**Background**

A maker of brazed plate heat exchangers welds the connection pipes on by hand. It wants a five-axis laser welding CNC cell for one operator. We expect to build 12 cells a year.

The exchanger measures 240 x 200 x 57 mm and weighs 7 kg. Two 28 mm pipes stand on top, 126 mm apart, with their centres 35 mm from one long edge. After brazing they may be 2 mm out of place. Unloading and loading take 20 s by hand.

**Goals**

- Finish one exchanger, both seams, every 35 s.
- Weld round the foot of each pipe at 35 mm/s, with the beam leaning 20° and within 0.2 mm of the seam.
- Find a misplaced pipe while the operator can still take the exchanger out.
- Place the focus anywhere in 500 x 350 x 350 mm, for later models on fixtures of their own.
- Change fixtures within 10 minutes.
- Carry 80 kg of fixture and work, an 8 kg welding head and a 2 kg seam sensor.

**Constraints**

- Floor space: 2.2 m wide, 3.3 m deep, doors shut. Clear height: 4.2 m, including on the way in.
- Mass: at most 2,500 kg without laser source, chiller and extractor. The cell must roll into place and be levelled on an uneven floor.
- Loading height: 700 to 950 mm.
- Supplies: 380 V three-phase, 6 kW for the machine; air at 0.6 MPa; argon; a 100 mm extraction duct.
- The 3 kW fibre source stands apart. Its cable has a QBH plug and may not bend tighter than 150 mm radius.
- Laser class 1 (IEC 60825) while welding, with the operator beside the cell.
- Two shifts in a hall at 10 to 35 °C, with welding fume and metal dust.
- Build cost: at most €80,000 without source, chiller and extractor.

# The design

## What 35 seconds and a leaning beam demand

One seam is π × 28 = 88 mm, or 2.5 s at 35 mm/s. Two seams with approaches take about 8 s. Handling takes 20 s, clamping 1 s and scanning about 6 s. With a door to shut and open (4 s), a single station needs 39 s, which is too slow. Loading and welding must overlap.

The beam leans 20° and must turn once round the pipe. At 35 mm/s on a 14 mm radius that is 2.5 rad/s, or 143°/s.

## Choosing the layout

| Question | Chosen | Alternative, and why it loses |
|---|---|---|
| Overlap | Turntable with two fixtures, half in an open bay, half in a closed chamber | One station behind a door: 39 s |
| Table travel | 180° to and fro, hoses twisting in a hollow reducer | Continuous turning needs a rotary joint for air and signals |
| Head motion | X, Y, Z slides with a C-B wrist | A six-axis arm reverses several joints on every small circle, and their play shows in the seam |
| Seam finding | Scanner on its own arm in the bay | A scanner beside the head finds a bad pipe only after it has left the operator, and sits in the fume |
| Structure | Welded tube and plate, machined at the seats | Castings need patterns, spread over only 12 cells a year |
| Switchgear | Behind the portal columns | On the right flank a 300 mm deep cabinet makes the cell 2.25 m wide, over the limit; on the left it covers side sheets needed for access |

The cycle becomes 20 + 1 + 6 + 3 = 30 s.

## Five axes round a 28 mm pipe

With B upright, the beam lies on the C axis. The focus is 300 mm below B, so at 20° it stands 300 sin 20° = 103 mm off C. X and Y therefore run a circle of 103 + 14 = 117 mm radius, at 292 mm/s. An offset head could shrink that circle, but would fix the lean.

Strokes are 600, 400 and 400 mm. Each slide runs 10 mm further at both ends before it meets a rubber buffer.

| Axis | Needed | Available |
|---|---|---|
| X | about 200 kg × 2.5 m/s² = 500 N (500 mm/s in a 0.2 s ramp), plus friction and the screw's inertia | 1,350 N (2.4 N m, 10 mm lead, 90 %) |
| Y | less moving mass than X | 1,350 N |
| Z | about 75 kg × 9.81 = 740 N held; 890 N when starting upward (400 mm/s in 0.2 s) | 1,350 N, with brake |
| C | 12.5 N m for 1 kg m² in a 0.2 s ramp | 80 N m |
| B | 8 kg at 0.2 m: 16 N m | 40 N m, with brake |
| Table | about 32 kg m² × 3.1 rad/s² = 100 N m | 450 N m, with brake |

C turns ±200°, enough for a full seam with run-in. A fixed pin cannot stop an axis beyond half a turn, so a trailing ring carries the stop to ±202°. C's gearbox has a 56 mm bore for fibre, gas and water.

At their drives' peak current the table and C motors would put 7.2 × 80 × 32/11.6 = 1,590 and 1.27 × 100 × 10/2.8 = 450 N m, before losses, on reducers rated for 490 and 80. Their drives are limited to those ratings, still far above the 100 and 12.5 N m needed.

## Keeping an overhung slide stiff

The ram reaches 585 mm from its front guide blocks to the Z bed's face. The weight on its nose pulls each rear block upward with more than 1 kN. Four preloaded blocks on 25 mm rails, each with a dynamic rating of 26 kN, take this.

The saddle is a 276 x 24 mm plate with an 85 x 12 mm rib on each edge. The ribs raise its second moment from 0.32 to 3.4 million mm⁴, before the rail seats are cut. The 300 x 200 x 8 mm beam sags only 0.005 mm under 200 kg at mid-span (FL³/48EI, L = 1,080 mm). The overhung ram also twists it, which the seam tests must cover.

The Z slide is steel, like its 720 mm rails. Aluminium would outgrow them by 720 × 11×10⁻⁶ × 10 = 0.08 mm over 10 K, and bend the slide.

Rails lie against milled shoulders. Bearing blocks stand on one dowel and one diamond pin, so they can be reamed separately from the bed.

## Closing a chamber that turns

The partition clears its frame by 12 mm at the sides and top. Once the table has stopped, felted plates move 25 mm and lap 13 mm onto it. Two cylinders push the side plates, whose 45° slots draw the top plate down. A felt rim fills the 5 mm gap round the disc.

The laser is enabled only with doors shut, table at a station, seal closed and beam within 40° of vertical.

## Holding and measuring the exchanger

Two side shoes square the exchanger. The left cylinder runs to its end at 0.6 MPa (314 mm² × 0.6 = 188 N). The right one pushes at 0.4 MPa (126 N), so the left stays the datum. The right one keeps 3 mm of stroke in reserve. Levers then press a sprung bridge with two feet onto the plate.

Each pallet sits on two zero-point chucks. A pin prevents it from going on reversed.

The scanner moves 250 mm across, 200 mm in reach and 350 mm vertically. About 430 mm of the lift's 12 mm screw hangs below its nut when raised. Unsupported, it would whirl at 2,800 rev/min at most (as a solid 12 mm steel cantilever), below its working 3,000. An acetal steady guides its end inside the hollow rod.

## Materials and processes for twelve cells a year

| Pieces | Material | Process and what it asks |
|---|---|---|
| Base, columns, beam, frame | S235 | Sawn tube, drilled in jigs, welded; straight cuts and mitres |
| X bed, saddle, Z slide | S235 | Laser-cut plate; seats ground and milled, after welding on bed and saddle |
| Ram | S235 | Laser-cut and welded; screw recesses cut while the plates are flat |
| Drive blocks, nut housings, wrist plates | Aluminium 6061-T6 | Milled; wrist gussets laser-cut |
| Table plate, pallets, bridges | Aluminium 6061-T6 | Milled, pallets from laser-cut blanks; edges broken |
| Guide posts | Stainless 420 | Turned, journals hardened and ground for ball bushings |
| Doors, walls, roof | DC01 | Laser-cut, folded where needed |
| Spatter tray | Stainless 304 | Laser-cut |
| Scanner channels, boom | Aluminium 6063-T6 | Sawn profile, drilled |

Motors, reducers, rails, ball screws, chucks, welding head, scanner and controls are bought, apart from a small board that switches the brakes. None of the made pieces needs a mould or a casting pattern, but the scanner arm's aluminium sections need extrusion dies unless stock sections fit.

## Fibre, cables and heat

The fibre enters through the roof in a split gland that passes its plug. It runs round two saddles of 150 mm radius, one on a balancer, and down through C. Drag chains serve the slides. Spiral covers protect the welding axes' screws from dust.

The cabinet is closed to fume. Its 350 W leave through 4.3 m² of steel at about 15 K rise.

## Building it and getting back in

The base comes first, then table, portal, slides, wrist and switch cabinet. The painted enclosure frame, with its front doors and bay fittings, is lowered over them, followed by tray, seals, side sheets, the other doors and roof. Scanner arm and operator panel come last.

Lowering the enclosure takes 2.8 m of lift, which the customer's hall does not have. Service therefore goes through screwed side sheets, two rear doors and a side door at the welding head.

## Check against the brief

| Target | Verdict |
|---|---|
| 35 s cycle | To be tested; 30 s calculated, without the operator's steps out past the light curtain and back |
| 35 mm/s at 20° | Met: C needs 143 of 180°/s, X and Y 292 of 500 mm/s |
| 0.2 mm on the seam, pipes 2 mm out | To be tested, after calibrating scanner to head at both stations |
| Bad pipe found in time | Met: scanned in the bay |
| Focus volume | Met with the beam upright: travel is 600 x 400 x 400 mm, and low down the fume hood still leaves about 355 mm of depth. A 28 mm seam at 20° can be centred only within 366 x 166 mm, and the scanner travels only 250 x 200 mm, so later models must be checked against both |
| Fixture change in 10 min | To be tested; hoses and a signal lead are unplugged by hand |
| 80, 8 and 2 kg | Design ratings; to be tested under load |
| Floor space | To be settled with the light curtain: 1.99 x 2.96 m without it, with the operator panel at its worst positions, which leaves 3.3 − 2.96 = 0.34 m of depth |
| Height | Met: 3.64 of 4.2 m, fully assembled and so also on the way in |
| Mass | Met by estimate: 2,200 of 2,500 kg; to be weighed |
| Rolling and levelling | Met by calculation for the casters, not shown for the base's tube wall: about 2,360/4 = 590 kg on each caster with the mass centred. On an uneven floor the cell can rock onto two diagonal casters, with 2,360/2 = 1,180 kg on each. That is too much for 1,000 kg casters, so they are rated 1,500 kg. With the wheel swivelled outward, 29 mm off the caster's axis, each outrigger then bears 11.6 kN × (82.5 + 29) mm = 1,290 N m, which stresses its root to about 36 MPa; the 5 mm tube wall behind it yields just above 1,300 N m, which leaves nothing for jolts or an off-centre mass. Before release that wall must be backed with plate or made thicker, and the sum repeated with both |
| Loading height | Met: 815 mm, within 700 to 950 mm |
| 380 V, 6 kW | Met by calculation: welding axes 2.85 kW, scanner arm 0.6 kW, supplies and lamp 0.6 kW, so about 5 kW with losses; table and welding axes never run together |
| Air, argon, duct, fibre | Connections met. The fibre keeps 150 mm radius on its saddles; to be tested at the wrist, above all with B near ±90° |
| Laser class 1 | To be tested, above all at the felts |
| Two shifts, 10 to 35 °C | To be tested; the cabinet reaches 50 °C in a 35 °C hall, more if the chamber is warmer, so its drives must be rated for that or the cabinet needs a cooler |
| €80,000 | Not costed; welded structure, standard drives and to-and-fro table serve it, but bought parts and work must be priced before release |

One weak spot remains. Two-hand buttons keep the operator's hands away only while pressed: a released hand crosses the 0.2 m to the turning table in about 0.13 s (1.6 m/s, ISO 13855), and no stop that quick is shown. Nor do they guard a second person reaching into the bay: that protection is missed. Before release a light curtain must stand ahead of the open front, far enough for table and scanner arm to stop, and a clamp's stroke to run out, before a hand arrives. The palm buttons must move outside it, and nobody may be able to reach round it or stand unseen behind it. Still to be worked out are the stopping times, the distance that follows from them, the guards at its sides and the buttons' new place, all within the floor space. The model has no light curtain yet, and its palm buttons are still on the front of the bay.

design.py (build123d, millimetres) builds the pieces and their assembly, and ends with product, the parts list, where each made piece names the folder of its shop programs. Its other words: bodies: what moves as one, the first standing still; joins: how the copies of a body hold; joints: a tree, each at 0 in the pose drawn; stops: copies that meet at the end of a range; loops: pins that close a linkage; couples: gears, screws, belts and cables; followers: pushed along until they touch; springs: their two ends; cables: drawn only; order: each copy with the way it comes from, and how far; show: about six seconds of the product at work; yearly: how many are made in a year; spec: the ratings, loads, sizes and flows of such a product; drives: what moves each axis; tools: tool points with their payload. Part 1 of 7:

FILE: design.py
"""Five-axis laser welding cell for the pipes of plate heat exchangers.

A turntable swaps two fixtures between an open bay, where a three-axis arm scans the seams, and a
closed chamber, where X, Y and Z slides and a C-B wrist guide the welding head.

Sizes come first, then the features that pieces share, the pieces, and the layout. The layout places
every copy in the order of assembly. Each screw in it is a hole series: screw_holes() gives a piece
the clearance holes, counterbores and threads of the screws that meet it.
"""
import math
from collections import defaultdict, namedtuple
from contextlib import contextmanager

from build123d import *


# ================================================================ sizes
# The cell. y = 0 is the front of the wall between bay and chamber.
WIDTH = 1500
HALF = WIDTH / 2
FRONT = -550
REAR = 1850
DECK = 310
COUNTER = 765
BAY_TOP = 2480
TOP = 3545

# Stock sections and sheet
Tube = namedtuple("Tube", "w h wall r")
BASE_TUBE = Tube(100, 200, 5, 10)
LEG_TUBE = Tube(80, 80, 5, 10)
COLUMN_TUBE = Tube(200, 200, 8, 16)
BEAM_TUBE = Tube(300, 200, 8, 16)
POST = 40
FRAME_TUBE = Tube(POST, POST, 2.5, 4)
THIN, SHEET, STRIP = 1.5, 2, 3
PLATE = 10
GROUND_PLATE = 19  # 20 plate, ground on both faces: the working face after welding
LEAD_IN = 0.5
EDGE_BREAK = 0.3  # on cut edges that a hand meets, where the piece is too large to tumble
JOURNAL_FIT, BUSH_FIT, RUBBER_FIT = 0.005, 0.04, 0.3  # interference: k5 in a bearing, r7 in H7, a grommet in its hole
RING_PROUD = 0.4  # a bearing pair stands so far out of its seat that its retainer clamps it at any width within ISO 492
SHIM, NIP = 0.5, 0.04  # where the retainer must lie on its block, a shim is picked to nip the outer rings
SMALL_DOWEL, SHORT_DOWEL, LONG_DOWEL = (6, 20), (10, 24), (10, 40)  # ISO 8734, m6 in holes reamed H7
DOWEL_FIT = 0.012
DIAMOND_SHANK, DIAMOND_LONG = (8, 10), 17
DIAMOND_PLAY, DIAMOND_LAND, DIAMOND_ANGLE = 0.04, 1, 60  # a head relieved as in DIN 6321 form C: it takes up 0.12 in the holes' distance

# Base
DEPTH = REAR - FRONT
BASE_Y = (FRONT + REAR) / 2
BASE_Z = DECK - PLATE - BASE_TUBE.h / 2
CASTER_HIGH, CASTER_HOLES = 154, 90
OUTRIGGER, OUTRIGGER_HIGH, OUTRIGGER_FOOT, OUTRIGGER_CORNER = 135, 120, 12, 15
OUTRIGGER_RIB = (110, 105)
MAINS_AT, AIR_AT, EARTH_AT = (250, 1400), (-450, 1400), (160, 1400)

# Portal
COLUMN_X, BEAM_Y = 540, 1120
COLUMN_LONG, BEAM_LONG, BEAM_CAP = 1290, 1360, 5
COLUMN_FOOT, COLUMN_BOLTS = (300, 300), (250, 250)
COLUMN_CAP, BEAM_BOLTS = (240, 400), (160, 356)
BEAM_UNDER = DECK + COLUMN_LONG + 4 * GROUND_PLATE
X_FACE = BEAM_UNDER + BEAM_TUBE.h + GROUND_PLATE

# Servo motors, with the usual 60, 80 and 130 flanges
Servo = namedtuple("Servo", "square pilot circle shaft reach long screw flange cable")
SERVO_200 = Servo(60, 50, 70, 14, 30, 88, 5, 8, 7)
SERVO_200_BRAKE = SERVO_200._replace(long=125)
SERVO_400 = SERVO_200._replace(long=115)
SERVO_750 = Servo(80, 70, 90, 19, 35, 125, 6, 8, 7)
SERVO_750_BRAKE = SERVO_750._replace(long=160)
SERVO_1500 = Servo(130, 110, 145, 22, 45, 200, 8, 12, 10)  # its power cable is 4G1.5 with a pair of 0.5 for the brake

# Profile rails and their blocks: HG25, HG20 and MGW15
Guide = namedtuple("Guide", "rail_w rail_h pitch rows screw sunk bolt wide long high under holes tapped")
GUIDE_25 = Guide(23, 22, 60, (0,), 6, 9, 25, 48, 84, 40, 5.5, (35, 35), 8)
GUIDE_20 = Guide(20, 17.5, 60, (0,), 5, 8.5, 20, 44, 78, 30, 4.5, (36, 32), 6)
GUIDE_15 = Guide(42, 9.5, 40, (-11.5, 11.5), 4, 4.5, 12, 60, 74, 16, 3.5, (35, 45), 4.2)
TIP_ROOM = 0.5  # the screws of a welding slide end so far short of the depth to which its blocks are tapped
GUIDE_PLAY = 0.03
SHORT_RAIL = 140

# Ball nuts to DIN 69051
BallNut = namedtuple("BallNut", "d lead body long flange flats thick circle screw angles")
NUT_25 = BallNut(25, 10, 40, 50, 62, 48, 10, 51, 6, (-45, 0, 45, 135, 180, 225))
NUT_20 = BallNut(20, 10, 36, 45, 58, 44, 10, 47, 6, NUT_25.angles)
NUT_12 = BallNut(12, 5, 24, 32, 40, 30, 8, 32, 4, (-30, 30, 150, 210))

# Screw drives: a block with the fixed bearings and the motor, and one with the floating bearing.
Drive = namedtuple("Drive", "axis block bearing shoulder locknut end coupling room feet foot_screw cap tail servo")
MAIN_DRIVE = Drive(axis=45, block=(100, 110, 90), bearing=(15, 32, 9), shoulder=(27, 6), locknut=(25, 14), end=12,
                   coupling=(40, 50), room=50, feet=(48, 86), foot_screw=8, cap=(52, 6, 37, 4), tail=(22, 76, 67), servo=SERVO_750)
ARM_DRIVE = Drive(axis=33, block=(68, 78, 64), bearing=(8, 22, 7), shoulder=(18, 4), locknut=(16, 8), end=6,
                  coupling=(30, 32), room=36, feet=(22, 62), foot_screw=5, cap=(36, 4, 26, 3), tail=(16, 78, 64), servo=SERVO_200)
FOOT_GRIP = 28  # what a block's counterbores leave under the screw heads
COLLAR = 8  # length of the shoulder at each end of a ball screw

# The three welding slides
Slide = namedtuple("Slide", "stroke gauge guide nut wide thick")
X_SLIDE = Slide(600, 240, GUIDE_25, NUT_25, 320, GROUND_PLATE)
Y_SLIDE = Slide(400, 200, GUIDE_25, NUT_20, 276, 24)
Z_SLIDE = Slide(400, 200, GUIDE_20, NUT_20, 260, GROUND_PLATE)
STACK = 70  # from a bed's face to its carriage
CARRIAGE, BLOCK_PITCH, OVERRUN, BED_TAIL = 300, 210, 20, 35
OVERTRAVEL = 10  # from the end of the working stroke, over the limit switch, to the buffer
SHOULDER, SEAT_ROOM, SEAT_CORNER, RISER_LIP = 3, 3, 6, 4  # the milled edges that rails and blocks are pushed against
BED_CLAMPS, BED_CLAMP_HOLE, SCREW_COVER = (60, 130), 9, (36, 30)
SADDLE_RIB, SADDLE_RIB_UP = (85, 12), 4
NUT_HOUSING, NUT_HOUSING_HOLES = (50, 90, 52), (26, 72)
STOP_BLOCK, STOP_HOLES, BUFFER_HIGH, BUFFER_LONG = (30, 50, 68), 28, 55, 15
SWITCH, SWITCH_HOLES = (34, 17, 16), 12
RAM_WIDE, RAM_FACE, RAM_CHEEK, RAM_CHEEK_X = 260, 19.5, 8, 60
RAM_WINDOWS = ((130, 120, 130), (330, 85, 90))  # along, up, diameter
RAM_FACE_UP = 8  # keeps the lowest screws' heads 11 above the sole, clear of its fillet weld
C_Y, C_TO_Z_SCREW = 375, 150
Y_START = 1540  # at the rear buffer the Z slide's stop block passes 7 before the saddle
Z_RAISED = 150  # parked, the gas nozzle clears the turning partition by 28
Y_FACE = X_FACE + STACK + Y_SLIDE.thick
Z_FACE = C_Y + C_TO_Z_SCREW - MAIN_DRIVE.axis
RAM_Y = Y_START - (Y_SLIDE.stroke + CARRIAGE) / 2 - OVERRUN
RAM_NOSE = RAM_Y - Z_FACE - STACK - RAM_FACE

# Wrist. The beam lies on the C axis, and the fibre comes down through its hollow gearbox. B has a strain wave unit of size 20.
Wave = namedtuple("Wave", "flange body long circle holes spigot output output_circle output_screw")
WAVE_20 = Wave(93, 72, 46, 82, 8, 56, 52, 32, 6)
WAVE_FLANGE, WRIST_RATIO = 16, 100
C_CASE, C_CASE_HOLES, C_INPUT = (130, 45), (70, 114), 72
C_SPIGOT, C_OUTPUT, C_CIRCLE, C_BORE, C_DROP = 110, 96, 78, 56, 29
KEY_HOLE, KEY_HOLE_AT = 4.2, (9, 14)
C_TO_B, B_TO_FOCUS, C_PARKED = 475, 300, 90
WRIST_PLATE, RECESS, GUSSET = 20, 2, 8
SHELF_NOSE, FORK_WIDE, HANGER_EYE = 72, 110, 200
HEAD_PLATE, HEAD_HOLES, HEAD_DOWEL_UP, HEAD_BODY, HEAD_NOSE = (128, 100, 15), (100, 70), 14, (80, 70), 195
HANGER_AT = WAVE_20.long - RECESS + HEAD_PLATE[2] + HEAD_BODY[1] / 2
SHELF_GUSSET, FORK_CHEEK = (160, 230), (85, 360)
STOP_RING, STOP_TAB, C_DOG_AT, C_STOPS = (126, 6), (92, 20), 70, (168, 45)  # C meets its stops at 202 degrees; their circle and angle
B_STOPS = (108, 103)  # B meets its stops at 92 degrees; their circle and angle
TILT_CAM, TILT_SENSOR_AT, FIRING_TILT = (38, 100), 92, 40  # the cam's foot and radius; beyond this tilt the laser is locked out
GAS_TUBE, GAS_AT, GAS_TOP, GAS_BEND, GAS_ANGLE, GAS_GAP = (8, 1), 50, 105, 24, 45, 15
LINE_GUIDE, LINE_GUIDE_X, LINE_GUIDE_Z, LEAD_EYE, EYE_HOLE = (200, 135, 40), 25, 2250, (90, 415), 50
FIBRE_BEND, TRUMPET = 150, (50, 100)  # the least radius of the fibre; throat and height
LOOP_Y, LOOP_Z = 100, (2560, 3080)  # the plane of the loop of slack, and the centres of its fixed and its floating saddle

# Turntable
TABLE_Y = 30
TABLE_PLATE = (580, 800, 30)
TABLE_BORE, TABLE_CIRCLE, TABLE_RATIO = 70, 140, 80
TABLE_TOP = COUNTER + TABLE_PLATE[2]
OPENING, DISC_GAP, SEAL_GAP = 512, 5, 12  # half the window's clear width, and the counter's cut-out
DISC, DISC_SCREWS, NOTCH_FELT = 5, (530, 750, 260), 3
TABLE_PLUG, TABLE_LINES, TABLE_LINES_OUT = 20, {8: 4, 5: -8, 4: 16}, 22  # the place of each line by its diameter
STATION_TAG, STATION_BRACKET = 325, (100, 62, 108)
REDUCER_HIGH, REDUCER_BASE, REDUCER_INPUT, REDUCER_BOLTS = 130, 50, 115, (220, 280)
PEDESTAL_TOP = COUNTER - DISC - REDUCER_HIGH
PEDESTAL, PEDESTAL_LEGS, PEDESTAL_SHIFT = (580, 500), (400, 380), 30
DOG_RADIUS, DOG_D, DOG_LONG = 260, 40, 117
WINDOW_TOP, WINDOW_HALF = 1150, 528
PARTITION_THICK, SKIN_HALF, SKIN_TOP, SKIN_EDGE = 20, 478, 1120, 11
SKIN_PITCH = (140, 94)

# Fixture. Distances run outward from the table's axis.
STATION, CHUCK_PITCH, CHUCK = 280, 200, (100, 70, 10)  # flange, body, pocket
RELEASE_AT = (140, 55)  # where the chucks' air goes down through the table
PALLET_UNDER, PALLET_THICK = TABLE_TOP + 5, 15
PALLET_TOP = PALLET_UNDER + PALLET_THICK
PALLET_HALF = ((425, 110), (425, 250), (290, 390), (140, 390), (140, 465), (60, 465), (60, 390))
VALVE_AT, COUPLER_AT = (-104, -445), (96, -445)
PALLET_KEY = (200, -330)  # a pin that keeps a reversed pallet off its chucks
WORK, PIPE_X, PIPE_OUT, PIPE_D = (240, 200, 57), 63, 345, 28
CLAMP_LINE, GUIDE_POST_LINE, GUIDE_POST_X = 190, 150, 142
GUIDE_POST, POST_PILOT = (18, 134, 12), 3  # diameter, height of the shoulder, journal
BALL_BUSH, JOURNAL_PLAY = (21, 57), 0.02
BRIDGE, BRIDGE_STROKE = (316, 70, 26), 5
SPRING_WIRE, SPRING_OUTER, SPRING_FITTED, SPRING_FREE, SPRING_COILS = 1.2, 16, 16, 28, 4
BRIDGE_UNDER = GUIDE_POST[1] + SPRING_FITTED + BALL_BUSH[1] - BRIDGE[2]
FOOT, FOOT_X, FOOT_RODS, FOOT_ROD_D = (46, 30, 17), 65, 30, 10
FOOT_AHEAD = 5  # the toes stand in the way of the pipes of an exchanger that is laid in reversed
FOOT_ROD_LONG = BRIDGE_UNDER - WORK[2] - BRIDGE_STROKE - FOOT[2]
SHOE_X, SHOE_THICK = 221, 12
JAW, SHOE_RESERVE = (25, 165), 3  # the right cylinder has this much stroke left when its jaw meets the work
LINE_PRESSURE, SHOE_PRESSURE = 0.6, 0.4  # MPa; the right shoe is the weaker, so that the left one stays the datum
AIR_TEE_X = -356
CLAMP_POST = ((0, 0), (37, 0), (37, 40), (60, 50), (60, 80), (24, 157), (0, 157))
CLAMP_POST_THICK, CLAMP_PIVOT, CLAMP_REACH = 20, (15, 36), 82
AIR_STROKE, AIR_AXIS, AIR_BRACKET, AIR_ROD_OUT = 25, 42, (12, 56, 60), 22

# Light seal
SEAL_THICK, SEAL_SIDE_Y, SEAL_TOP_Y = 6, 52, 45
SEAL_FELT, SEAL_ARM, SEAL_TOP_HALF = 44, 50, OPENING + 30
SEAL_TAG_Z, TAG_GAP = 1296, 5
SEAL_MID, SEAL_RAILS, SEAL_BLOCK_X = 960, 230, 640
SEAL_TOP_BLOCK = (330, 1278)
SEAL_PIN, SEAL_PIN_D, SEAL_STUD, SEAL_BAND = (470, 1225), 13, 13, 95
SEAL_LUG = (24, 44, 36)
SEAL_PAD, SEAL_PAD_HIGH, SEAL_TOP_PAD_HIGH = 9, 320, 150  # 10 plate, faced in one plane after the frame is welded
PAD_RIB_X, PAD_RIB_SCREWS = 655, 145

# Enclosure
INSIDE = HALF - POST
POST_X = HALF - POST / 2
PAN_HIGH = TOP - POST - BAY_TOP
PAN_DEEP, PAN_SET_BACK, PAN_PLAY = 32, 2, 3
LAP, LAP_SCREW = 18, 10  # the side sheets lie on the outside of the frame, on black foam tape
SIDE_LONG = REAR - 2 * POST
SIDE_PAN = (SIDE_LONG - POST) / 2
SILL_BOLTS = {"Sill": (325, 1025, 1725), "Door sill": (845, 1285, 1725)}
BAY_LONG = -FRONT - POST
SEAM_Z, SEAM_X, SEAM, WALL_HALF = 2003, 188, 3, 715
LINTEL_SEAM = WINDOW_TOP + 4
ARM_PAD = (2 * SEAM_X - POST, 325)
PANE_X, PANE, PANE_WINDOW, PANE_Y, PANE_Z = 722, (410, 1580, 5), (330, 1500), -295, 1625
PANE_SCREWS = (370, 463)
DOOR_FRAME = (706, COUNTER - SHEET - DECK)
DOOR, DOOR_DEEP, DOOR_GAP, DOOR_HINGES = (626, 364), 20, 3, 192
REAR_OPENING = BAY_TOP - 2 * POST - DECK
REAR_DOOR, REAR_HINGES = (INSIDE - 2 * DOOR_GAP, REAR_OPENING - 2 * DOOR_GAP), 800
SIDE_DOOR, SIDE_HINGES, SIDE_JAMB_Y = (REAR_DOOR[0], PAN_HIGH - 2 * DOOR_GAP), 700, POST + INSIDE
SWITCH_PAN = SIDE_LONG - SIDE_JAMB_Y
ISOLATOR, ISOLATOR_HOLES, ISOLATOR_AT = (64, 64, 70), 48, (1620, 1200)
STILE, STILE_THICK, REBATE, LINER, HINGE_BAR = 140, 5, 25, 1, (20, 6, 1700)
DOOR_SWITCH, DOOR_SWITCH_X, DOOR_TAG_X, DOOR_SWITCH_UP, FRONT_SWITCH_UP = (25, 88, 18), 56, 88, 400, -110
PORT, PORT_UP, PORT_PANE, PORT_SCREWS = (640, 460), -205, (700, 520, 6), (335, 490)
HINGE, HINGE_HOLES = (27, 54, 6), (17, 32)
LATCH, LATCH_WELL, LATCH_X, LATCH_SPINDLE, CAM_LONG = (35, 132, 8), (26, 96), 132, 32, 80
TONGUE_DEEP = DOOR_DEEP + STILE_THICK + 0.5  # the tongue passes behind the stile with play
TRAY_LONG, TRAY_RIB, TRAY_RIB_Y, TRAY_LAP = 800, (1000, 40), 660, 15
SKIRT_Y, SKIRT_HIGH, SKIRT_ENTRY_Z = 2 * POST + TRAY_LONG, COUNTER - SHEET - DECK, 355
HOOD, HOOD_Y, DUCT_D, DUCT_LONG = (500, 170, 90), 550, 100, 60
DUCT_AT, FIBRE_AT, FIBRE_GLAND = (-640, 840), (4 * FIBRE_BEND, LOOP_Y), 50
HEAD_LINES = 22  # the circle on which hoses and leads lie round the fibre
AIR_INLET, AIR_INLET_BORE, AIR_INLET_AT = 360, 200, (0, 700)

# Fittings of the bay
LAMP_Y, LAMP_LONG = -400, 1200
SPARE_SCREWS = (-518, 2212, 44)  # they shut two spare fixing holes in the wall against the light
MONITOR, MONITOR_AT, MONITOR_BRACKET, VESA = (490, 275), (375, 2278), (140, 140, 38), 100
BOX, BOX_AT, LID_DEEP, LID_HINGES = (370, 280, 130), (523, 1430), 32, 278
BOX_LUG, LID_SCREW_HOLE = (22, 22, 4), 8
ARM_GLANDS, BUNDLE_Z = (430, 475), 1707  # behind the raised lid
START_X, START_Z = 330, 742
STOP_BOX, STOP_BOX_AT, STOP_LEAD_AT, HANDLE_AT = (160, 66, 22), (524, -512), (500, -430), (-594, -515)
PENDANT, PENDANT_Z, PENDANT_TURN, PENDANT_HINGES, PENDANT_LUG = (380, 380, 140), 1410, 40, 236, 28
PENDANT_BACK, PENDANT_FOOT = 40, 8
SCREEN, SCREEN_CUT, SCREEN_UP = (320, 222), (290, 192), 24
BUTTON_HOLE, BUTTON_PITCH, BUTTON_DOWN = 22.3, 66, 135  # IEC 60947-5-1
STACK_LIGHT_AT, CONDUIT_AT, CONDUIT_Z = (-135, 70), (100, 60), 912
GROMMET_HOLE, OUTLET_Z, PLUG_Y, LUG_LONG = 14, 510, 1660, 20
GLAND_HOLE, WELD_SOCKET = 25.5, 8  # M25 glands, EN 62444
AIR_HOSE, PIPE_THREAD = 12, (21, 16)  # the plant's air line screws onto a G1/2 stub, ISO 228

# Scanner arm
SHELF_TOP, SHELF, SHELF_PLATE_HIGH, SHELF_RIB_X = 1535, (366, 180, 12), 139, 168
SHELF_BOLTS, SHELF_BOLT_Z = (266, 48), 1430
CHANNEL = (90, 56, 8, 4)  # wide, high, floor, wall
MODULE_CARRIAGE, MODULE_HOLES, MODULE_SLOT = (70, 78, 58), (50, 66), (54, 14)
MODULE_TOP = GUIDE_15.high + MODULE_CARRIAGE[2]
COVER, END_CAP, CHANNEL_HOLES = (48, 5), 12, 71
CROSS_STROKE, CROSS_START, CROSS_Y = 250, -140, -135
REACH_STROKE, REACH_START = 200, -190
LIFT_STROKE, LIFT_Y = 350, -340
CROSS_TABLE = (120, 100, 10)
SENSOR_FORK, SENSOR_SLOT = (10, 30, 12), (5, 9)
FLAG, FLAG_X, FLAG_DROP, FLAG_HOLES = (64, 42, THIN), -6, 0.5, 16  # it darkens a sensor over the last 61 of travel at each end
BOOM, BOOM_LEFT, BOOM_WALL, BOOM_FOOT, BOOM_REAR = (52, 100, 445), -22, 8, 26, -65
BOOM_CORNER = 0.8  # the die's radius
BOOM_UNDER = SHELF_TOP + CHANNEL[2] + MODULE_TOP + CROSS_TABLE[2]
LIFT_PLATE, LIFT_PLATE_UNDER = (66, 212, 8), 1600
BARREL, BARREL_BORE, BARREL_UNDER, BARREL_LONG, BARREL_HOLES = 50, 34, 1580, 520, 40
LIFT_X = BOOM_LEFT - CHANNEL[2] - MODULE_TOP - LIFT_PLATE[2] - BARREL / 2
LIFT_HEAD, LIFT_NOSE, LIFT_NUT, PISTON_LONG = 30, 15, 40, 100
ROD_D, ROD_BORE, ROD_THREAD, ROD_LONG = 20, 14, 20, 492
ROD_NOSE = (18.5, 6)  # it is tightened on the step in the piston
BUSH_D, BUSH_SEAT = 26, 10
PISTON_PLAY, PISTON_BORE, PLUNGER_X, PLUNGER_LONG = 0.15, 16, 10, 9
BUSH_LONG = BUSH_SEAT + BARREL_LONG - LIFT_NUT - PISTON_LONG - LIFT_STROKE
LIFT_SCREW_LONG = LIFT_STROKE + 135  # at full stroke the steady on its end is still in the rod
STEADY, STEADY_PLAY, STEADY_JOURNAL = (8, 20), 0.3, 7.9  # bore and length; its play in the rod and along the journal
BELT_CENTRES, PULLEY_D, BELT_CASE, BELT_COVER_HIGH = 75, 31, (138, 68), 28
BELT_TAKE_UP, MOTOR_SLOT = 3, 6  # the motor slides in slots to tension the belt
SCANNER_BAR, SCANNER_BAR_X, SCANNER_BAR_TOP = (128, 50, 38), -131, 1502
SCANNER, SCANNER_UNDER, SCANNER_CHEEK = (52, 150, 102), 1385, (110, 85, 8)
SCANNER_RIB, CHAIN_STRIP = (100, 48), (20, 290, 8)

# Drag chains: section, bend radius, fixed run, run beyond the bend, moving run
Chain = namedtuple("Chain", "wide high radius lower upper run")
CROSS_CHAIN = Chain(50, 35, 55, 320, 180, 215)
REACH_CHAIN = Chain(40, 25, 45, 200, 115, 150)
LIFT_CHAIN = Chain(30, 22, 38, 340, 355, 388)
X_CHAIN = Chain(70, 35, 75, 620, 395, 430)
Y_CHAIN = Chain(70, 35, 75, 400, 275, 310)
Z_CHAIN = Chain(50, 25, 45, 700, 405, 440)
CHAIN_WALL, CHAIN_END, CHAIN_PROUD = 2.5, 30, 2
CROSS_BEND_X, CROSS_TRAY, CROSS_TRAY_AT = -260, (476, 58, 30), (-92, 1756)
REACH_BEND_Y, LIFT_BEND_Z = -450, 2117
X_BEND, X_TRAY, Y_BEND, Y_TRAY, Z_BEND = 450, (870, 110, 50), Y_START + 30, (500, 85, 24), 2930
X_CHAIN_ARM = (180, 60, 8)

# Electrical panel
PANEL, PANEL_Z, PANEL_BOSS, PANEL_BOLTS = (1150, 1150, 2.5), 1020, (24, 13.5), 500
CABINET, CABINET_RIM, CABINET_MAINS = (1200, 1200, 300), 20, (520, 1400)
CABINET_Y = BEAM_Y + COLUMN_TUBE.h / 2
PANEL_FACE = CABINET_Y + PANEL_BOSS[1] + PANEL[2]
ENTRY, ENTRY_CUT, ENTRY_Y = (880, 56, 12), (840, 24), 1470
ISLAND_X, BRAKE_RELAY_X = -250, -400
DRIVE_ROW, POWER_ROW, CONTROL_ROW, BOTTOM_ROW = 400, 110, -150, -420
AMPLIFIERS = dict(table="Large", X="Medium", Y="Medium", Z="Medium", C="Small", B="Small", cross="Small", reach="Small", lift="Small")
AMPLIFIER_HIGH, AMPLIFIER_DEEP = 160, dict(Small=150, Medium=170, Large=180)
DIN_RAIL, DIN_LONG, BOX_DIN_LONG = (35, 7.5), 900, 100  # EN 60715
BOARD, BOARD_CORNER, BOARD_HOLES, BOARD_SPACER = (130, 80, 1.6), 3, (120, 70), 8
BOARD_SUPPLY, BOARD_INPUTS, BOARD_BRAKES = (-44, 33), (48, 33), [(x, -33) for x in (-51, -39, 34, 46)]  # its terminals

# Metric screws: pitch, clearance hole, counterbore, head, key (ISO 4762); button heads (ISO 7380)
Metric = namedtuple("Metric", "pitch clear counterbore head key")
METRIC = {3: Metric(0.5, 3.4, 6.5, 5.5, 2.5), 4: Metric(0.7, 4.5, 8, 7, 3), 5: Metric(0.8, 5.5, 10, 8.5, 4),
          6: Metric(1, 6.6, 11, 10, 5), 8: Metric(1.25, 9, 15, 13, 6), 10: Metric(1.5, 11, 18, 16, 8),
          12: Metric(1.75, 13.5, 20, 18, 10), 16: Metric(2, 17.5, 26, 24, 14)}
BUTTON_HEAD = {4: (7.6, 2.2, 2.5), 5: (9.5, 2.75, 3)}
POINT = math.tan(math.radians(31))  # a twist drill's point, as a share of its radius
VENT = 6
RIVET_NUT = {3: (5, 6), 4: (6, 7), 5: (7, 8)}  # hole, and length once set

# Materials and finishes
STEEL, SHEET_STEEL, STAINLESS = "mild steel S235", "steel DC01", "stainless steel 304"
ALU, ALU_PROFILE, ALU_SHEET = "aluminium 6061-T6", "aluminium 6063-T6", "aluminium 5052-H32"
GREY, PALE, DARK, BLUE = "#b7b0a8 paint", "#b4b6b8 paint", "#2b2e2e paint", "#1b3c55 paint"
BOX_GREY, SHELF_GREY = "#92948f paint", "#6b6a68 paint"
BRIGHT, BLACK_ALU, BLACK_STEEL, BLACK = "aluminium", "black anodised", "blackened steel", "black plastic"

EX, EY, EZ = Vector(1, 0, 0), Vector(0, 1, 0), Vector(0, 0, 1)
SIDES = (-1, 1)
CUT = Mode.SUBTRACT

# ================================================================ the list of pieces
PIECES = {}
SERIES = defaultdict(dict)
Bore = namedtuple("Bore", "place d deep pitch reamed")  # runs down from its place; with a pitch it is tapped


def title(function):
    return function.__name__.removeprefix("make_").replace("_", " ").capitalize()


def made(material, finish, **more):
    def enter(function):
        PIECES[title(function)] = dict(folder=function.__name__.removeprefix("make_"), material=material, finish=finish, **more)
        return function
    return enter


def bought(name, finish, grams, **more):
    def enter(function):
        PIECES[title(function)] = dict(bought=name, finish=finish, grams=grams, **more)
        return function
    return enter


def thread(d, pitch, z0, z1, male=True):
    return {"male": male, "d": d, "pitch": pitch, "from": [0, 0, z0], "to": [0, 0, z1]}


# ================================================================ shared features
def facing(way, x=0, y=0, z=0):
    """A frame whose z points that way; on an upright face its y points up."""
    return Location(Plane((x, y, z), x_dir=EX if way.Z else EZ.cross(way), z_dir=way))


def about(size, middle=0):
    return middle - size / 2, middle + size / 2


def corners(wide, high, x=0, y=0):
    return [(u, v) for u in about(wide, x) for v in about(high, y)]


def row(count, pitch, middle=0):
    return [middle + (k - (count - 1) / 2) * pitch for k in range(count)]


def ring(circle, angles):
    return [(circle / 2 * math.cos(math.radians(a)), circle / 2 * math.sin(math.radians(a))) for a in angles]


def bolt_circle(circle, count):
    return ring(circle, [(k + 0.5) * 360 / count for k in range(count)])


def both_sides(half):
    return [*half, *((-x, y) for x, y in reversed(half))]


def block(xs, ys, zs, r=0, on=Location(), mode=Mode.ADD):
    """A rectangle with corners of radius r, extruded between two heights."""
    with BuildSketch(Plane(on).offset(zs[0])) as outline:
        with Locations((sum(xs) / 2, sum(ys) / 2)):
            if r:
                RectangleRounded(xs[1] - xs[0], ys[1] - ys[0], r)
            else:
                Rectangle(xs[1] - xs[0], ys[1] - ys[0])
    extrude(outline.sketch, zs[1] - zs[0], mode=mode)


def slab(wide, high, thick, r=0, mode=Mode.ADD):
    block(about(wide), about(high), (0, thick), r, mode=mode)


def rounds(d, zs, at=((0, 0),), on=Location(), mode=Mode.ADD):
    with BuildSketch(Plane(on).offset(zs[0])) as outline:
        with Locations(*at):
            Circle(d / 2)
    extrude(outline.sketch, zs[1] - zs[0], mode=mode)


def prism(points, zs, on=Location(), mode=Mode.ADD):
    with BuildSketch(Plane(on).offset(zs[0])) as outline:
        Polygon(*points, align=None)
    extrude(outline.sketch, zs[1] - zs[0], dir=Plane(on).z_dir, mode=mode)


def hexagon(flats, zs, mode=Mode.ADD):
    with BuildSketch(Plane.XY.offset(zs[0])) as outline:
        RegularPolygon(flats / 2, 6, major_radius=False)
    extrude(outline.sketch, zs[1] - zs[0], mode=mode)


def revolved(profile, on=Location(), mode=Mode.ADD):
    """A solid of revolution through (diameter, height) points."""
    with BuildSketch(Plane(on * Location(Plane.XZ))) as half:
        Polygon((0, profile[0][1]), *((d / 2, z) for d, z in profile), (0, profile[-1][1]), align=None)
    revolve(half.sketch, Axis(on.position, Plane(on).z_dir), mode=mode)


def seat(d, deep, on):
    """A bore with a lead-in, down from a face."""
    revolved([(d, -deep), (d, -LEAD_IN), (d + 2 * LEAD_IN, 0)], on, CUT)


def slots(wide, travel, zs, at):
    with BuildSketch(Plane.XY.offset(zs[0])) as outline:
        with Locations(*at):
            SlotCenterToCenter(travel, wide)
    extrude(outline.sketch, zs[1] - zs[0], mode=CUT)


def gusset(wide, high, land=15):
    return [(0, 0), (wide, 0), (wide, land), (land, high), (0, high)]


def tap_drill(d, pitch):
    return round(d - pitch, 1)


def screw_holes(builder, piece):
    """Drills, counterbores, reams and taps the piece for the screws, dowels and fittings that the layout gives it."""
    blank, drills, points = builder.part.solids()[0], defaultdict(list), defaultdict(list)
    for place, d, deep, pitch, reamed in SERIES[piece].values():
        if (pitch or reamed) and "folder" in PIECES[piece]:
            core, drilled = tap_drill(d, pitch), deep + math.ceil(2 * pitch)
            beyond = drilled + core / 2 * POINT + 1.5
            if blank.is_inside((place * Pos(0, 0, -beyond)).position):
                drills[core, drilled] += [place] * (not reamed)
                points[core].append(place * Pos(0, 0, -drilled))
            else:
                deep = beyond
        drills[d, deep].append(place)
    downward = (Align.CENTER, Align.CENTER, Align.MAX)
    for (d, deep), places in drills.items():
        with Locations(*places):
            Cylinder(d / 2, deep, align=downward, mode=CUT)
    for d, places in points.items():
        with Locations(*places):
            Cone(0, d / 2, d / 2 * POINT, align=downward, mode=CUT)


def flange(edge, long, thick, rise, ears=0):
    """A flange bent up square, inside radius one thickness. edge: the outer corner, x outward."""
    with BuildSketch(Plane(edge * Location(Plane.XZ))) as bend:
        with Locations((-2 * thick, 2 * thick)):
            Circle(2 * thick)
            Circle(thick, mode=CUT)
            Rectangle(2 * thick, 2 * thick, align=(Align.MIN, Align.MAX), mode=Mode.INTERSECT)
    extrude(bend.sketch, long / 2, both=True)
    block((-thick, 0), about(long + 2 * ears), (2 * thick, rise), on=edge)


def pan(wide, high, deep, thick):
    """A sheet with four flanges that meet corner to corner."""
    slab(wide - 4 * thick, high - 4 * thick, thick)
    for turn, (out, long) in zip((0, 90, 180, 270), 2 * [(wide, high), (high, wide)]):
        flange(Rot(0, 0, turn) * Pos(out / 2, 0), long - 4 * thick, thick, deep, ears=thick - 0.3)


def plain_pan(piece, wide, high, deep, thick):
    with BuildPart() as sheet:
        pan(wide, high, deep, thick)
        screw_holes(sheet, piece)
    return sheet.part


def angle(piece, long, wide, rise, thick):
    with BuildPart() as sheet:
        block((-wide, -2 * thick), about(long), (0, thick))
        flange(Location(), long, thick, rise)
        screw_holes(sheet, piece)
    return sheet.part


def plate(piece, wide, high, thick, r=0):
    with BuildPart() as flat:
        slab(wide, high, thick, r)
        screw_holes(flat, piece)
    return flat.part


def break_edges(sheet, underside=False):
    """Round the outline and the windows of a blank's top face; below too, where that edge stands free."""
    faces = sheet.faces().sort_by(Axis.Z)
    chamfer([*faces[-1].edges(), *(faces[0].edges() if underside else ())], EDGE_BREAK)


def dressed_plate(piece, wide, high, thick, r=0, underside=False):
    with BuildPart() as flat:
        slab(wide, high, thick, r)
        break_edges(flat, underside)
        screw_holes(flat, piece)
    return flat.part


def dressed_pan(folded, thick):
    """The edges of a pan's four walls are broken at the rim and down the corners."""
    with BuildPart() as case:
        add(folded)
        walls = [case.faces().sort_by(axis)[end] for axis in (Axis.X, Axis.Y) for end in (0, -1)]
        rim = [edge for edge in case.edges().group_by(Axis.Z)[-1] if edge.length > 2 * thick]
        chamfer(rim + [edge for wall in walls for edge in wall.edges().filter_by(Axis.Z)], EDGE_BREAK)
    return case.part


def shaped_plate(piece, outline, thick):
    with BuildPart() as flat:
        prism(outline, (0, thick))
        screw_holes(flat, piece)
    return flat.part


def tube(piece, section, long, mitred=False):
    """Hollow section along z; mitres leave +x the long side. A tube without screw holes gets a vent for welding."""
    with BuildPart() as bar:
        block(about(section.w), about(section.h), about(long), section.r)
        block(about(section.w - 2 * section.wall), about(section.h - 2 * section.wall), about(long), section.r - section.wall, mode=CUT)
        for end in SIDES if mitred else ():
            wedge = [(section.w / 2, end * long / 2), (-section.w / 2, end * long / 2), (-section.w / 2, end * (long / 2 - section.w))]
            prism(wedge, about(section.h), on=facing(-EY), mode=CUT)
        if not SERIES[piece]:
            rounds(VENT, (0, section.h / 2), on=facing(EY), mode=CUT)
        screw_holes(bar, piece)
    return bar.part


def pillar(piece, d, long):
    with BuildPart() as bar:
        rounds(d, (0, long))
        chamfer(bar.edges().filter_by(GeomType.CIRCLE), LEAD_IN)
        screw_holes(bar, piece)
    return bar.part


def sleeve(outer, bore, long):
    with BuildPart() as bush:
        rounds(outer, (0, long))
        rounds(bore, (0, long), mode=CUT)
    return bush.part


# ================================================================ pieces: base
@made(STEEL, DARK)
def make_base_side():
    return tube("Base side", BASE_TUBE, DEPTH, mitred=True)


@made(STEEL, DARK)
def make_base_end():
    return tube("Base end", BASE_TUBE, WIDTH, mitred=True)


@made(STEEL, DARK)
def make_base_bearer():
    return tube("Base bearer", BASE_TUBE, WIDTH - 2 * BASE_TUBE.w)


@made(STEEL, DARK)
def make_front_deck():
    return dressed_plate("Front deck", WIDTH, DEPTH / 2, PLATE, underside=True)


@made(STEEL, DARK)
def make_rear_deck():
    return dressed_plate("Rear deck", WIDTH, DEPTH / 2, PLATE, underside=True)


@made(STEEL, DARK)
def make_outrigger_back():
    half, high, corner = OUTRIGGER / 2, OUTRIGGER_HIGH, OUTRIGGER_CORNER
    return shaped_plate("Outrigger back", both_sides([(half, 0), (half, high - corner), (half - corner, high)]), PLATE)


@made(STEEL, DARK)
def make_outrigger_foot():
    return plate("Outrigger foot", OUTRIGGER, OUTRIGGER + PLATE, OUTRIGGER_FOOT)


@made(STEEL, DARK)
def make_outrigger_rib():
    return shaped_plate("Outrigger rib", gusset(*OUTRIGGER_RIB), PLATE)


CASTER = "levelling caster, 1500 kg"  # rocking on an uneven floor, two of them carry the whole cell


@bought(CASTER, "#d9d5cc paint", 1900)
def make_caster_housing():
    with BuildPart() as housing:
        block(about(120), about(120), (CASTER_HIGH - 12, CASTER_HIGH), 8)
        revolved([(96, 38), (115, 53), (115, 118), (91, 130), (91, CASTER_HIGH - 12)])
        block(about(44), about(120), (38, 104), mode=CUT)
        block(about(120), about(60), (74, 99), mode=CUT)
        screw_holes(housing, "Caster housing")
    return housing.part


@bought(CASTER, BLACK, 900)
def make_caster_foot():
    with BuildPart() as foot:
        revolved([(86, 0), (86, 14), (72, 22), (24, 22), (24, 77), (70, 77), (70, 96), (24, 96), (24, 104)])
        rounds(90, about(36), at=[(-29, 53)], on=facing(EX))
    return foot.part


@made(STEEL, DARK)
def make_pedestal_leg():
    return tube("Pedestal leg", LEG_TUBE, PEDESTAL_TOP - GROUND_PLATE - DECK)


@made(STEEL, DARK)
def make_pedestal_top():
    with BuildPart() as top:
        block(about(PEDESTAL[0]), about(PEDESTAL[1], PEDESTAL_SHIFT), (0, GROUND_PLATE), 20)
        rounds(TABLE_BORE - 10, (0, GROUND_PLATE), mode=CUT)
        block(about(SERVO_1500.square + 10), about(SERVO_1500.square + 36, REDUCER_INPUT + 13), (0, GROUND_PLATE), 10, mode=CUT)
        screw_holes(top, "Pedestal top")
    return top.part


# ================================================================ pieces: portal
@made(STEEL, DARK)
def make_column_pad():
    return plate("Column pad", COLUMN_FOOT[0] + 20, COLUMN_FOOT[1] + 20, GROUND_PLATE, 10)


@made(STEEL, PALE)
def make_column_foot():
    return plate("Column foot", *COLUMN_FOOT, GROUND_PLATE, 10)


@made(STEEL, PALE)
def make_column():
    return tube("Column", COLUMN_TUBE, COLUMN_LONG)


@made(STEEL, PALE)
def make_column_cap():
    return plate("Column cap", *COLUMN_CAP, GROUND_PLATE, 10)


@made(STEEL, PALE)
def make_beam_pad():
    return plate("Beam pad", *COLUMN_CAP, GROUND_PLATE, 10)


@made(STEEL, PALE)
def make_beam():
    return tube("Beam", BEAM_TUBE, BEAM_LONG)


@made(STEEL, PALE)
def make_beam_cap():
    return plate("Beam cap", BEAM_TUBE.w - BEAM_TUBE.wall, BEAM_TUBE.h - BEAM_TUBE.wall, BEAM_CAP, 12)


# ================================================================ pieces: motors
def servo_case(piece, m):
    """Flange at z = 0. The body's corners are relieved for the screws; power and encoder sockets face +y."""
    with BuildPart() as case:
        block(about(m.square), about(m.square), (22 - m.long, 0), 4)
        for x, y in bolt_circle(m.circle + 14, 4):
            block(about(m.screw + 17, x), about(m.screw + 17, y), (-m.long, -m.flange), 4, mode=CUT)
        rounds(m.square - 4, (-m.long, 22 - m.long))
        rounds(m.pilot - 0.04, (0, 3))
        for z in (11 - m.long, 40 - m.long):
            block(about(20), (m.square / 2 - 6, m.square / 2 + 12), about(16, z), 2)
        revolved([(m.shaft + 0.06, 10 - m.long), (m.shaft + 0.06, -m.long / 2 - 13), (m.square / 2 + 1, -m.long / 2 - 13),
                  (m.square / 2 + 1, -11), (m.shaft + 0.06, -11), (m.shaft + 0.06, 3)], mode=CUT)
        screw_holes(case, piece)
    return case.part


def servo_rotor(m):
    with BuildPart() as rotor:
        revolved([(m.shaft, 10.1 - m.long), (m.shaft, -m.long / 2 - 12.9), (m.square / 2, -m.long / 2 - 12.9), (m.square / 2, -11.1),
                  (m.shaft, -11.1), (m.shaft, m.reach - LEAD_IN), (m.shaft - 2 * LEAD_IN, m.reach)])
    return rotor.part


MOTOR_200 = "AC servo motor 220 V 200 W 0.64 Nm, 23-bit absolute encoder"
MOTOR_200_BRAKE = "AC servo motor 220 V 200 W 0.64 Nm with brake, 23-bit absolute encoder"
MOTOR_400 = "AC servo motor 220 V 400 W 1.27 Nm, 23-bit absolute encoder"
MOTOR_750 = "AC servo motor 220 V 750 W 2.4 Nm, 23-bit absolute encoder"
MOTOR_750_BRAKE = "AC servo motor 220 V 750 W 2.4 Nm with brake, 23-bit absolute encoder"
MOTOR_1500 = "AC servo motor 220 V 1500 W 7.2 Nm with brake, 23-bit absolute encoder"


@bought(MOTOR_200, "#262b2c paint", 650)
def make_arm_motor():
    return servo_case("Arm motor", SERVO_200)


@bought(MOTOR_200, "steel", 250)
def make_arm_rotor():
    return servo_rotor(SERVO_200)


@bought(MOTOR_200_BRAKE, "#262b2c paint", 1000)
def make_braked_motor():
    return servo_case("Braked motor", SERVO_200_BRAKE)


@bought(MOTOR_200_BRAKE, "steel", 300)
def make_braked_rotor():
    return servo_rotor(SERVO_200_BRAKE)


@bought(MOTOR_400, "#262b2c paint", 950)
def make_c_motor():
    return servo_case("C motor", SERVO_400)


@bought(MOTOR_400, "steel", 350)
def make_c_rotor():
    return servo_rotor(SERVO_400)


@bought(MOTOR_750, "#262b2c paint", 1900)
def make_slide_motor():
    return servo_case("Slide motor", SERVO_750)


@bought(MOTOR_750, "steel", 800)
def make_slide_rotor():
    return servo_rotor(SERVO_750)


@bought(MOTOR_750_BRAKE, "#262b2c paint", 2500)
def make_z_motor():
    return servo_case("Z motor", SERVO_750_BRAKE)


@bought(MOTOR_750_BRAKE, "steel", 900)
def make_z_rotor():
    return servo_rotor(SERVO_750_BRAKE)


@bought(MOTOR_1500, "#262b2c paint", 6800)
def make_table_motor():
    return servo_case("Table motor", SERVO_1500)


@bought(MOTOR_1500, "steel", 2700)
def make_table_rotor():
    return servo_rotor(SERVO_1500)


# ================================================================ pieces: guides
def rail_section(g, play=0):
    half, groove = g.rail_w / 2 + play, g.rail_h / 6
    waist = g.rail_h - 2 * groove
    return both_sides([(half, 0), (half, waist - groove), (half - groove, waist), (half, waist + groove), (half, g.rail_h + play)])


def rail_holes(g, long):
    return row(int((long - 20) // g.pitch) + 1, g.pitch)


def rail(g, long):
    holes = [(x, y) for x in rail_holes(g, long) for y in g.rows]
    with BuildPart() as bar:
        prism(rail_section(g), about(long), on=facing(EX))
        rounds(METRIC[g.screw].clear, (0, g.rail_h), at=holes, mode=CUT)
        rounds(METRIC[g.screw].counterbore, (g.rail_h - g.sunk, g.rail_h), at=holes, mode=CUT)
    return bar.part


def guide_block(piece, g):
    """Steel body between two end caps with wipers."""
    with BuildPart() as runner:
        block(about(g.long - 24), about(g.wide), (g.under, g.high))
        block(about(g.long), about(g.wide - 2), (g.under, g.high - 1))
        prism(rail_section(g, GUIDE_PLAY), about(g.long), on=facing(EX), mode=CUT)
        screw_holes(runner, piece)
    return runner.part


def span(s):
    """Between a welding slide's drive block and its tail block."""
    return s.stroke + CARRIAGE + 2 * OVERRUN


def module_span(stroke):
    return stroke + MODULE_CARRIAGE[0] + 2 * BUFFER_LONG


@bought("profile rail HGR25 x 920", "steel", 2950)
def make_x_rail():
    return rail(GUIDE_25, span(X_SLIDE) - OVERRUN)


@bought("profile rail HGR25 x 720", "steel", 2310)
def make_y_rail():
    return rail(GUIDE_25, span(Y_SLIDE) - OVERRUN)


@bought("profile rail HGR20 x 720", "steel", 1590)
def make_z_rail():
    return rail(GUIDE_20, span(Z_SLIDE) - OVERRUN)


@bought("profile rail MGWR15 x 330", "steel", 940)
def make_cross_guide():
    return rail(GUIDE_15, module_span(CROSS_STROKE) - OVERRUN)


@bought("profile rail MGWR15 x 280", "steel", 800)
def make_reach_guide():
    return rail(GUIDE_15, module_span(REACH_STROKE) - OVERRUN)


@bought("profile rail MGWR15 x 140", "steel", 400)
def make_short_guide():
    return rail(GUIDE_15, SHORT_RAIL)


@bought("linear ball guide block HGH25CA, preloaded, with double seals and scrapers", "steel", 510)
def make_block_25():
    return guide_block("Block 25", GUIDE_25)


@bought("linear ball guide block HGH20CA, preloaded, with double seals and scrapers", "steel", 300)
def make_block_20():
    return guide_block("Block 20", GUIDE_20)


@bought("linear ball guide block MGW15H, preloaded", "steel", 215)
def make_block_15():
    return guide_block("Block 15", GUIDE_15)


# ================================================================ pieces: screw drives
def journal_end(drive):
    return -2 * drive.bearing[2] - drive.locknut[1] - 1


def locknut_thread(drive):
    return [thread(drive.bearing[0], 1, journal_end(drive), 2 - 2 * drive.bearing[2])]


def ball_screw(nut, drive, long, stub=None, piece=None, tail=None):
    """The fixed bearings' shoulder is at z = 0. tail: the far end, if it isn't a ball bearing's journal."""
    bore, _, wide = drive.bearing
    neck, journal, collar = journal_end(drive), bore + JOURNAL_FIT, bore + 3.5
    tip = neck - (stub or drive.coupling[1] / 2 - 3)
    profile = [(drive.end - 1, tip), (drive.end, tip + LEAD_IN), (drive.end, neck), (bore, neck), (bore, 2 - 2 * wide), (journal, 3 - 2 * wide),
               (journal, 0), (collar, 0), (collar, COLLAR), (nut.d, COLLAR), (nut.d, long - COLLAR), (collar, long - COLLAR), (collar, long)]
    tail = tail or [(journal, 0), (journal, wide + 2), (bore - 1, wide + 2 + LEAD_IN)]
    with BuildPart() as spindle:
        revolved(profile + [(d, long + z) for d, z in tail])
        if piece:
            screw_holes(spindle, piece)
    return spindle.part


def ball_nut(piece, nut):
    with BuildPart() as body:
        rounds(nut.flange, (0, nut.thick))
        slab(nut.flange, nut.flats, nut.thick, mode=Mode.INTERSECT)
        rounds(nut.body - 0.04, (-nut.long, 0))
        rounds(nut.d + 0.1, (-nut.long, nut.thick), mode=CUT)
        screw_holes(body, piece)
    return body.part


SCREW_25, SCREW_20 = "ball screw 25 x 10 C5, 940 long, with nut", "ball screw 20 x 10 C5, 740 long, with nut"
SCREW_12 = "ball screw 12 x 5 C5, 350 and 300 long, with nut"
SCREW_LIFT = f"ball screw 12 x 5 C5, {LIFT_SCREW_LONG} long, with screw-in nut"


@bought(SCREW_25, "steel", 3400, threads=locknut_thread(MAIN_DRIVE))
def make_ball_screw_25():
    return ball_screw(NUT_25, MAIN_DRIVE, span(X_SLIDE))


@bought(SCREW_25, "steel", 450)
def make_ball_nut_25():
    return ball_nut("Ball nut 25", NUT_25)


@bought(SCREW_20, "steel", 1750, threads=locknut_thread(MAIN_DRIVE))
def make_ball_screw_20():
    return ball_screw(NUT_20, MAIN_DRIVE, span(Y_SLIDE))


@bought(SCREW_20, "steel", 360)
def make_ball_nut_20():
    return ball_nut("Ball nut 20", NUT_20)


@bought(SCREW_12, "steel", 300, threads=locknut_thread(ARM_DRIVE))
def make_cross_ball_screw():
    return ball_screw(NUT_12, ARM_DRIVE, module_span(CROSS_STROKE))


@bought(SCREW_12, "steel", 260, threads=locknut_thread(ARM_DRIVE))
def make_reach_ball_screw():
    return ball_screw(NUT_12, ARM_DRIVE, module_span(REACH_STROKE))


@bought(SCREW_12, "steel", 130)
def make_ball_nut_12():
    return ball_nut("Ball nut 12", NUT_12)


@bought(SCREW_LIFT, "steel", 425, threads=locknut_thread(ARM_DRIVE))
def make_lift_ball_screw():
    """Its lower end is a journal for the steady, tapped for the screw that keeps this on."""
    return ball_screw(NUT_12, ARM_DRIVE, LIFT_SCREW_LONG, stub=19, piece="Lift ball screw",
                      tail=[(STEADY_JOURNAL, z) for z in (0, STEADY[1] + STEADY_PLAY)])


@bought(SCREW_LIFT, "steel", 110, threads=[thread(ROD_D, 1, -12, 0)])
def make_lift_ball_nut():
    with BuildPart() as nut:
        revolved([(ROD_D, -12), (ROD_D, 0), (26, 0), (26, LIFT_NUT)])
        rounds(NUT_12.d + 0.1, (-12, LIFT_NUT), mode=CUT)
    return nut.part


def bearing_ring(drive, inner, rows=1):
    bore, outer, wide = drive.bearing
    race = bore + 0.32 * (outer - bore)
    return sleeve(race, bore, rows * wide) if inner else sleeve(outer, race + 0.1, rows * wide)


PAIR_7002, PAIR_708 = "angular contact ball bearing pair 7002 DB, 15 x 32 x 18", "angular contact ball bearing pair 708 DB, 8 x 22 x 14"


@bought(PAIR_7002, "steel", 20)
def make_main_thrust_inner():
    return bearing_ring(MAIN_DRIVE, inner=True, rows=2)


@bought(PAIR_7002, "steel", 42)
def make_main_thrust_outer():
    return bearing_ring(MAIN_DRIVE, inner=False, rows=2)

@bought("BEARING 6002", "steel", 10)
def make_main_tail_inner():
    return bearing_ring(MAIN_DRIVE, inner=True)


@bought("BEARING 6002", "steel", 21)
def make_main_tail_outer():
    return bearing_ring(MAIN_DRIVE, inner=False)


@bought(PAIR_708, "steel", 7)
def make_arm_thrust_inner():
    return bearing_ring(ARM_DRIVE, inner=True, rows=2)


@bought(PAIR_708, "steel", 17)
def make_arm_thrust_outer():
    return bearing_ring(ARM_DRIVE, inner=False, rows=2)


@bought("BEARING 608", "steel", 4)
def make_arm_tail_inner():
    return bearing_ring(ARM_DRIVE, inner=True)


@bought("BEARING 608", "steel", 8)
def make_arm_tail_outer():
    return bearing_ring(ARM_DRIVE, inner=False)


@bought("peelable shim 18 x 22 x 0.5", "steel", 0.5)
def make_bearing_shim():
    return sleeve(ARM_DRIVE.bearing[1] - 0.2, ARM_DRIVE.shoulder[0], SHIM)


def screw_cover(piece):
    return sleeve(*SCREW_COVER, COVERS[piece])


def locknut(drive):
    """Its collar bears on the inner ring only."""
    (outer, long), bore = drive.locknut, drive.bearing[0]
    with BuildPart() as nut:
        hexagon(outer - 3, (0, long - 3))
        rounds(bore + 4, (long - 3, long))
        rounds(bore, (0, long), mode=CUT)
    return nut.part


@bought("precision locknut M15 x 1", BLACK_STEEL, 25, threads=[thread(15, 1, 0, MAIN_DRIVE.locknut[1], male=False)])
def make_main_locknut():
    return locknut(MAIN_DRIVE)


@bought("precision locknut M8 x 1", BLACK_STEEL, 6, threads=[thread(8, 1, 0, ARM_DRIVE.locknut[1], male=False)])
def make_arm_locknut():
    return locknut(ARM_DRIVE)


def coupling(drive):
    """Two slit clamp hubs with a bellows between them; the motor's end is at z = 0."""
    d, long = drive.coupling
    folds = [(d - (9 if k % 2 else 3), z) for k, z in enumerate(row(7, long / 20, long / 2))]
    with BuildPart() as hubs:
        revolved([(d, 0), (d, folds[0][1]), *folds, (d, folds[-1][1]), (d, long)])
        revolved([(drive.servo.shaft, 0), (drive.servo.shaft, long / 2 + 3), (drive.end, long / 2 + 3), (drive.end, long)], mode=CUT)
        for zs in ((0, long / 4), (long * 3 / 4, long)):
            block((0, d), about(1), zs, mode=CUT)
    return hubs.part


@bought("bellows coupling with clamp hubs D40, 19 / 12, 10 Nm", BRIGHT, 130)
def make_main_coupling():
    return coupling(MAIN_DRIVE)


@bought("bellows coupling with clamp hubs D30, 14 / 6, 3 Nm", BRIGHT, 45)
def make_arm_coupling():
    return coupling(ARM_DRIVE)


def drive_block(piece, drive):
    """Bearing seat at x = 0, motor pilot at the far end, and a hole from above over each of the coupling's clamp screws."""
    long, wide, high = drive.block
    nose, back = facing(EX, z=drive.axis), facing(-EX, -long, z=drive.axis)
    pair = 2 * drive.bearing[2]
    room = long - pair - drive.shoulder[1]
    with BuildPart() as housing:
        block((-long, 0), about(wide), (0, high))
        rounds(drive.shoulder[0], (-long, 0), on=nose, mode=CUT)
        seat(drive.bearing[1], pair - RING_PROUD, nose)
        rounds(drive.room, (-room, 0), on=back, mode=CUT)
        seat(drive.servo.pilot, 4, back)
        hubs = about(drive.coupling[1] * 0.7, journal_end(drive) - 2 - drive.coupling[1] / 2)
        rounds(10, (drive.axis, high), at=[(x, drive.coupling[0] / 2 - 5) for x in hubs], mode=CUT)
        screw_holes(housing, piece)
    return housing.part


def tail_block(piece, drive):
    """The outer ring floats in its seat as the screw warms."""
    long, wide, high = drive.tail
    with BuildPart() as housing:
        block((0, long), about(wide), (0, high))
        rounds(drive.shoulder[0], (-long, 0), on=facing(-EX, z=drive.axis), mode=CUT)
        seat(drive.bearing[1], drive.bearing[2] + 1, facing(-EX, z=drive.axis))
        screw_holes(housing, piece)
    return housing.part


def bearing_cap(piece, drive):
    square, thick, _, _ = drive.cap
    with BuildPart() as cap:
        slab(square, square, thick, 4)
        rounds(drive.shoulder[0], (0, thick), mode=CUT)
        screw_holes(cap, piece)
    return cap.part


def nut_housing(piece, nut):
    long, wide, high = NUT_HOUSING
    with BuildPart() as housing:
        block(about(long), about(wide), (-high, 0))
        seat(nut.body, long, facing(EX, long / 2, z=MAIN_DRIVE.axis - STACK))
        screw_holes(housing, piece)
    return housing.part


@made(ALU, BRIGHT)
def make_main_drive_block():
    return drive_block("Main drive block", MAIN_DRIVE)


@made(ALU, BRIGHT)
def make_arm_drive_block():
    return drive_block("Arm drive block", ARM_DRIVE)


@made(ALU, BRIGHT)
def make_main_tail_block():
    return tail_block("Main tail block", MAIN_DRIVE)


@made(ALU, BRIGHT)
def make_arm_tail_block():
    return tail_block("Arm tail block", ARM_DRIVE)


@made(STEEL, BLACK_STEEL)
def make_main_retainer():
    return bearing_cap("Main retainer", MAIN_DRIVE)


@made(STEEL, BLACK_STEEL)
def make_arm_retainer():
    return bearing_cap("Arm retainer", ARM_DRIVE)


@made(ALU, BRIGHT)
def make_nut_housing_25():
    return nut_housing("Nut housing 25", NUT_25)


@made(ALU, BRIGHT)
def make_nut_housing_20():
    return nut_housing("Nut housing 20", NUT_20)


@made(ALU, BRIGHT)
def make_stop_block():
    return plate("Stop block", *STOP_BLOCK)


def buffer(d, stud):
    with BuildPart() as bumper:
        revolved([(stud, -8), (stud, 0), (d, 0), (d, BUFFER_LONG - 2), (d - 3, BUFFER_LONG)])
    return bumper.part


@bought("buffer 20 x 15 with M6 stud", "black rubber", 12, threads=[thread(6, 1, 0, -8)])
def make_main_buffer():
    return buffer(20, 6)


@bought("buffer 10 x 15 with M4 stud", "black rubber", 3, threads=[thread(4, 0.7, 0, -8)])
def make_arm_buffer():
    return buffer(10, 4)


@bought("inductive proximity switch 24 V PNP, 5 mm on all metals", "#e08a1e plastic", 40)
def make_limit_switch():
    return plate("Limit switch", *SWITCH, 2)


# ================================================================ pieces: welding slides
def bed_ends(s):
    return -MAIN_DRIVE.block[0], span(s) + BED_TAIL


def rail_seats(s):
    """Two shallow pockets; each rail is pushed against the outer wall of its own."""
    with BuildSketch(Plane.XY.offset(s.thick - SHOULDER), mode=Mode.PRIVATE) as seats:
        with Locations(*((span(s) / 2, y) for y in about(s.gauge - SEAT_ROOM))):
            RectangleRounded(span(s) - OVERRUN + 2 * SEAT_CORNER, s.guide.rail_w + SEAT_ROOM, SEAT_CORNER)
    return seats.sketch


def bed(s):
    """A slide's bed, from the motor flange to beyond the tail block, with four holes for lifting and clamping."""
    block(bed_ends(s), about(s.wide), (0, s.thick))
    extrude(rail_seats(s), SHOULDER, mode=CUT)
    rounds(BED_CLAMP_HOLE, (0, s.thick), at=corners(span(s) - 2 * BED_CLAMPS[0], BED_CLAMPS[1], span(s) / 2), mode=CUT)


@made(STEEL, PALE)
def make_x_bed():
    with BuildPart() as ways:
        bed(X_SLIDE)
        screw_holes(ways, "X bed")
    return ways.part


@made(STEEL, PALE)
def make_saddle():
    with BuildPart() as saddle:
        bed(Y_SLIDE)
        screw_holes(saddle, "Saddle")
    return saddle.part


@made(STEEL, PALE)
def make_saddle_rib():
    """With one on each edge the saddle is ten times as stiff as its plate."""
    with BuildPart() as rib:
        block(bed_ends(Y_SLIDE), (0, SADDLE_RIB[0]), (0, SADDLE_RIB[1]), 6)
        screw_holes(rib, "Saddle rib")
    return rib.part


@made(STEEL, PALE)
def make_z_slide():
    """Of steel like its rails, so that it stays straight as the chamber warms."""
    with BuildPart() as slide:
        bed(Z_SLIDE)
        screw_holes(slide, "Z slide")
    return slide.part


def riser(piece, g):
    """Its lip bears on the reference sides of two guide blocks."""
    ys = (-g.wide / 2 - 1, g.wide / 2 + RISER_LIP)
    with BuildPart() as bar:
        block(about(CARRIAGE), ys, (0, STACK + SHOULDER - g.high))
        block(about(CARRIAGE), (g.wide / 2, ys[1]), (-SHOULDER, 0))
        screw_holes(bar, piece)
    return bar.part


@made(ALU, BRIGHT)
def make_riser_25():
    return riser("Riser 25", GUIDE_25)


@made(ALU, BRIGHT)
def make_riser_20():
    return riser("Riser 20", GUIDE_20)
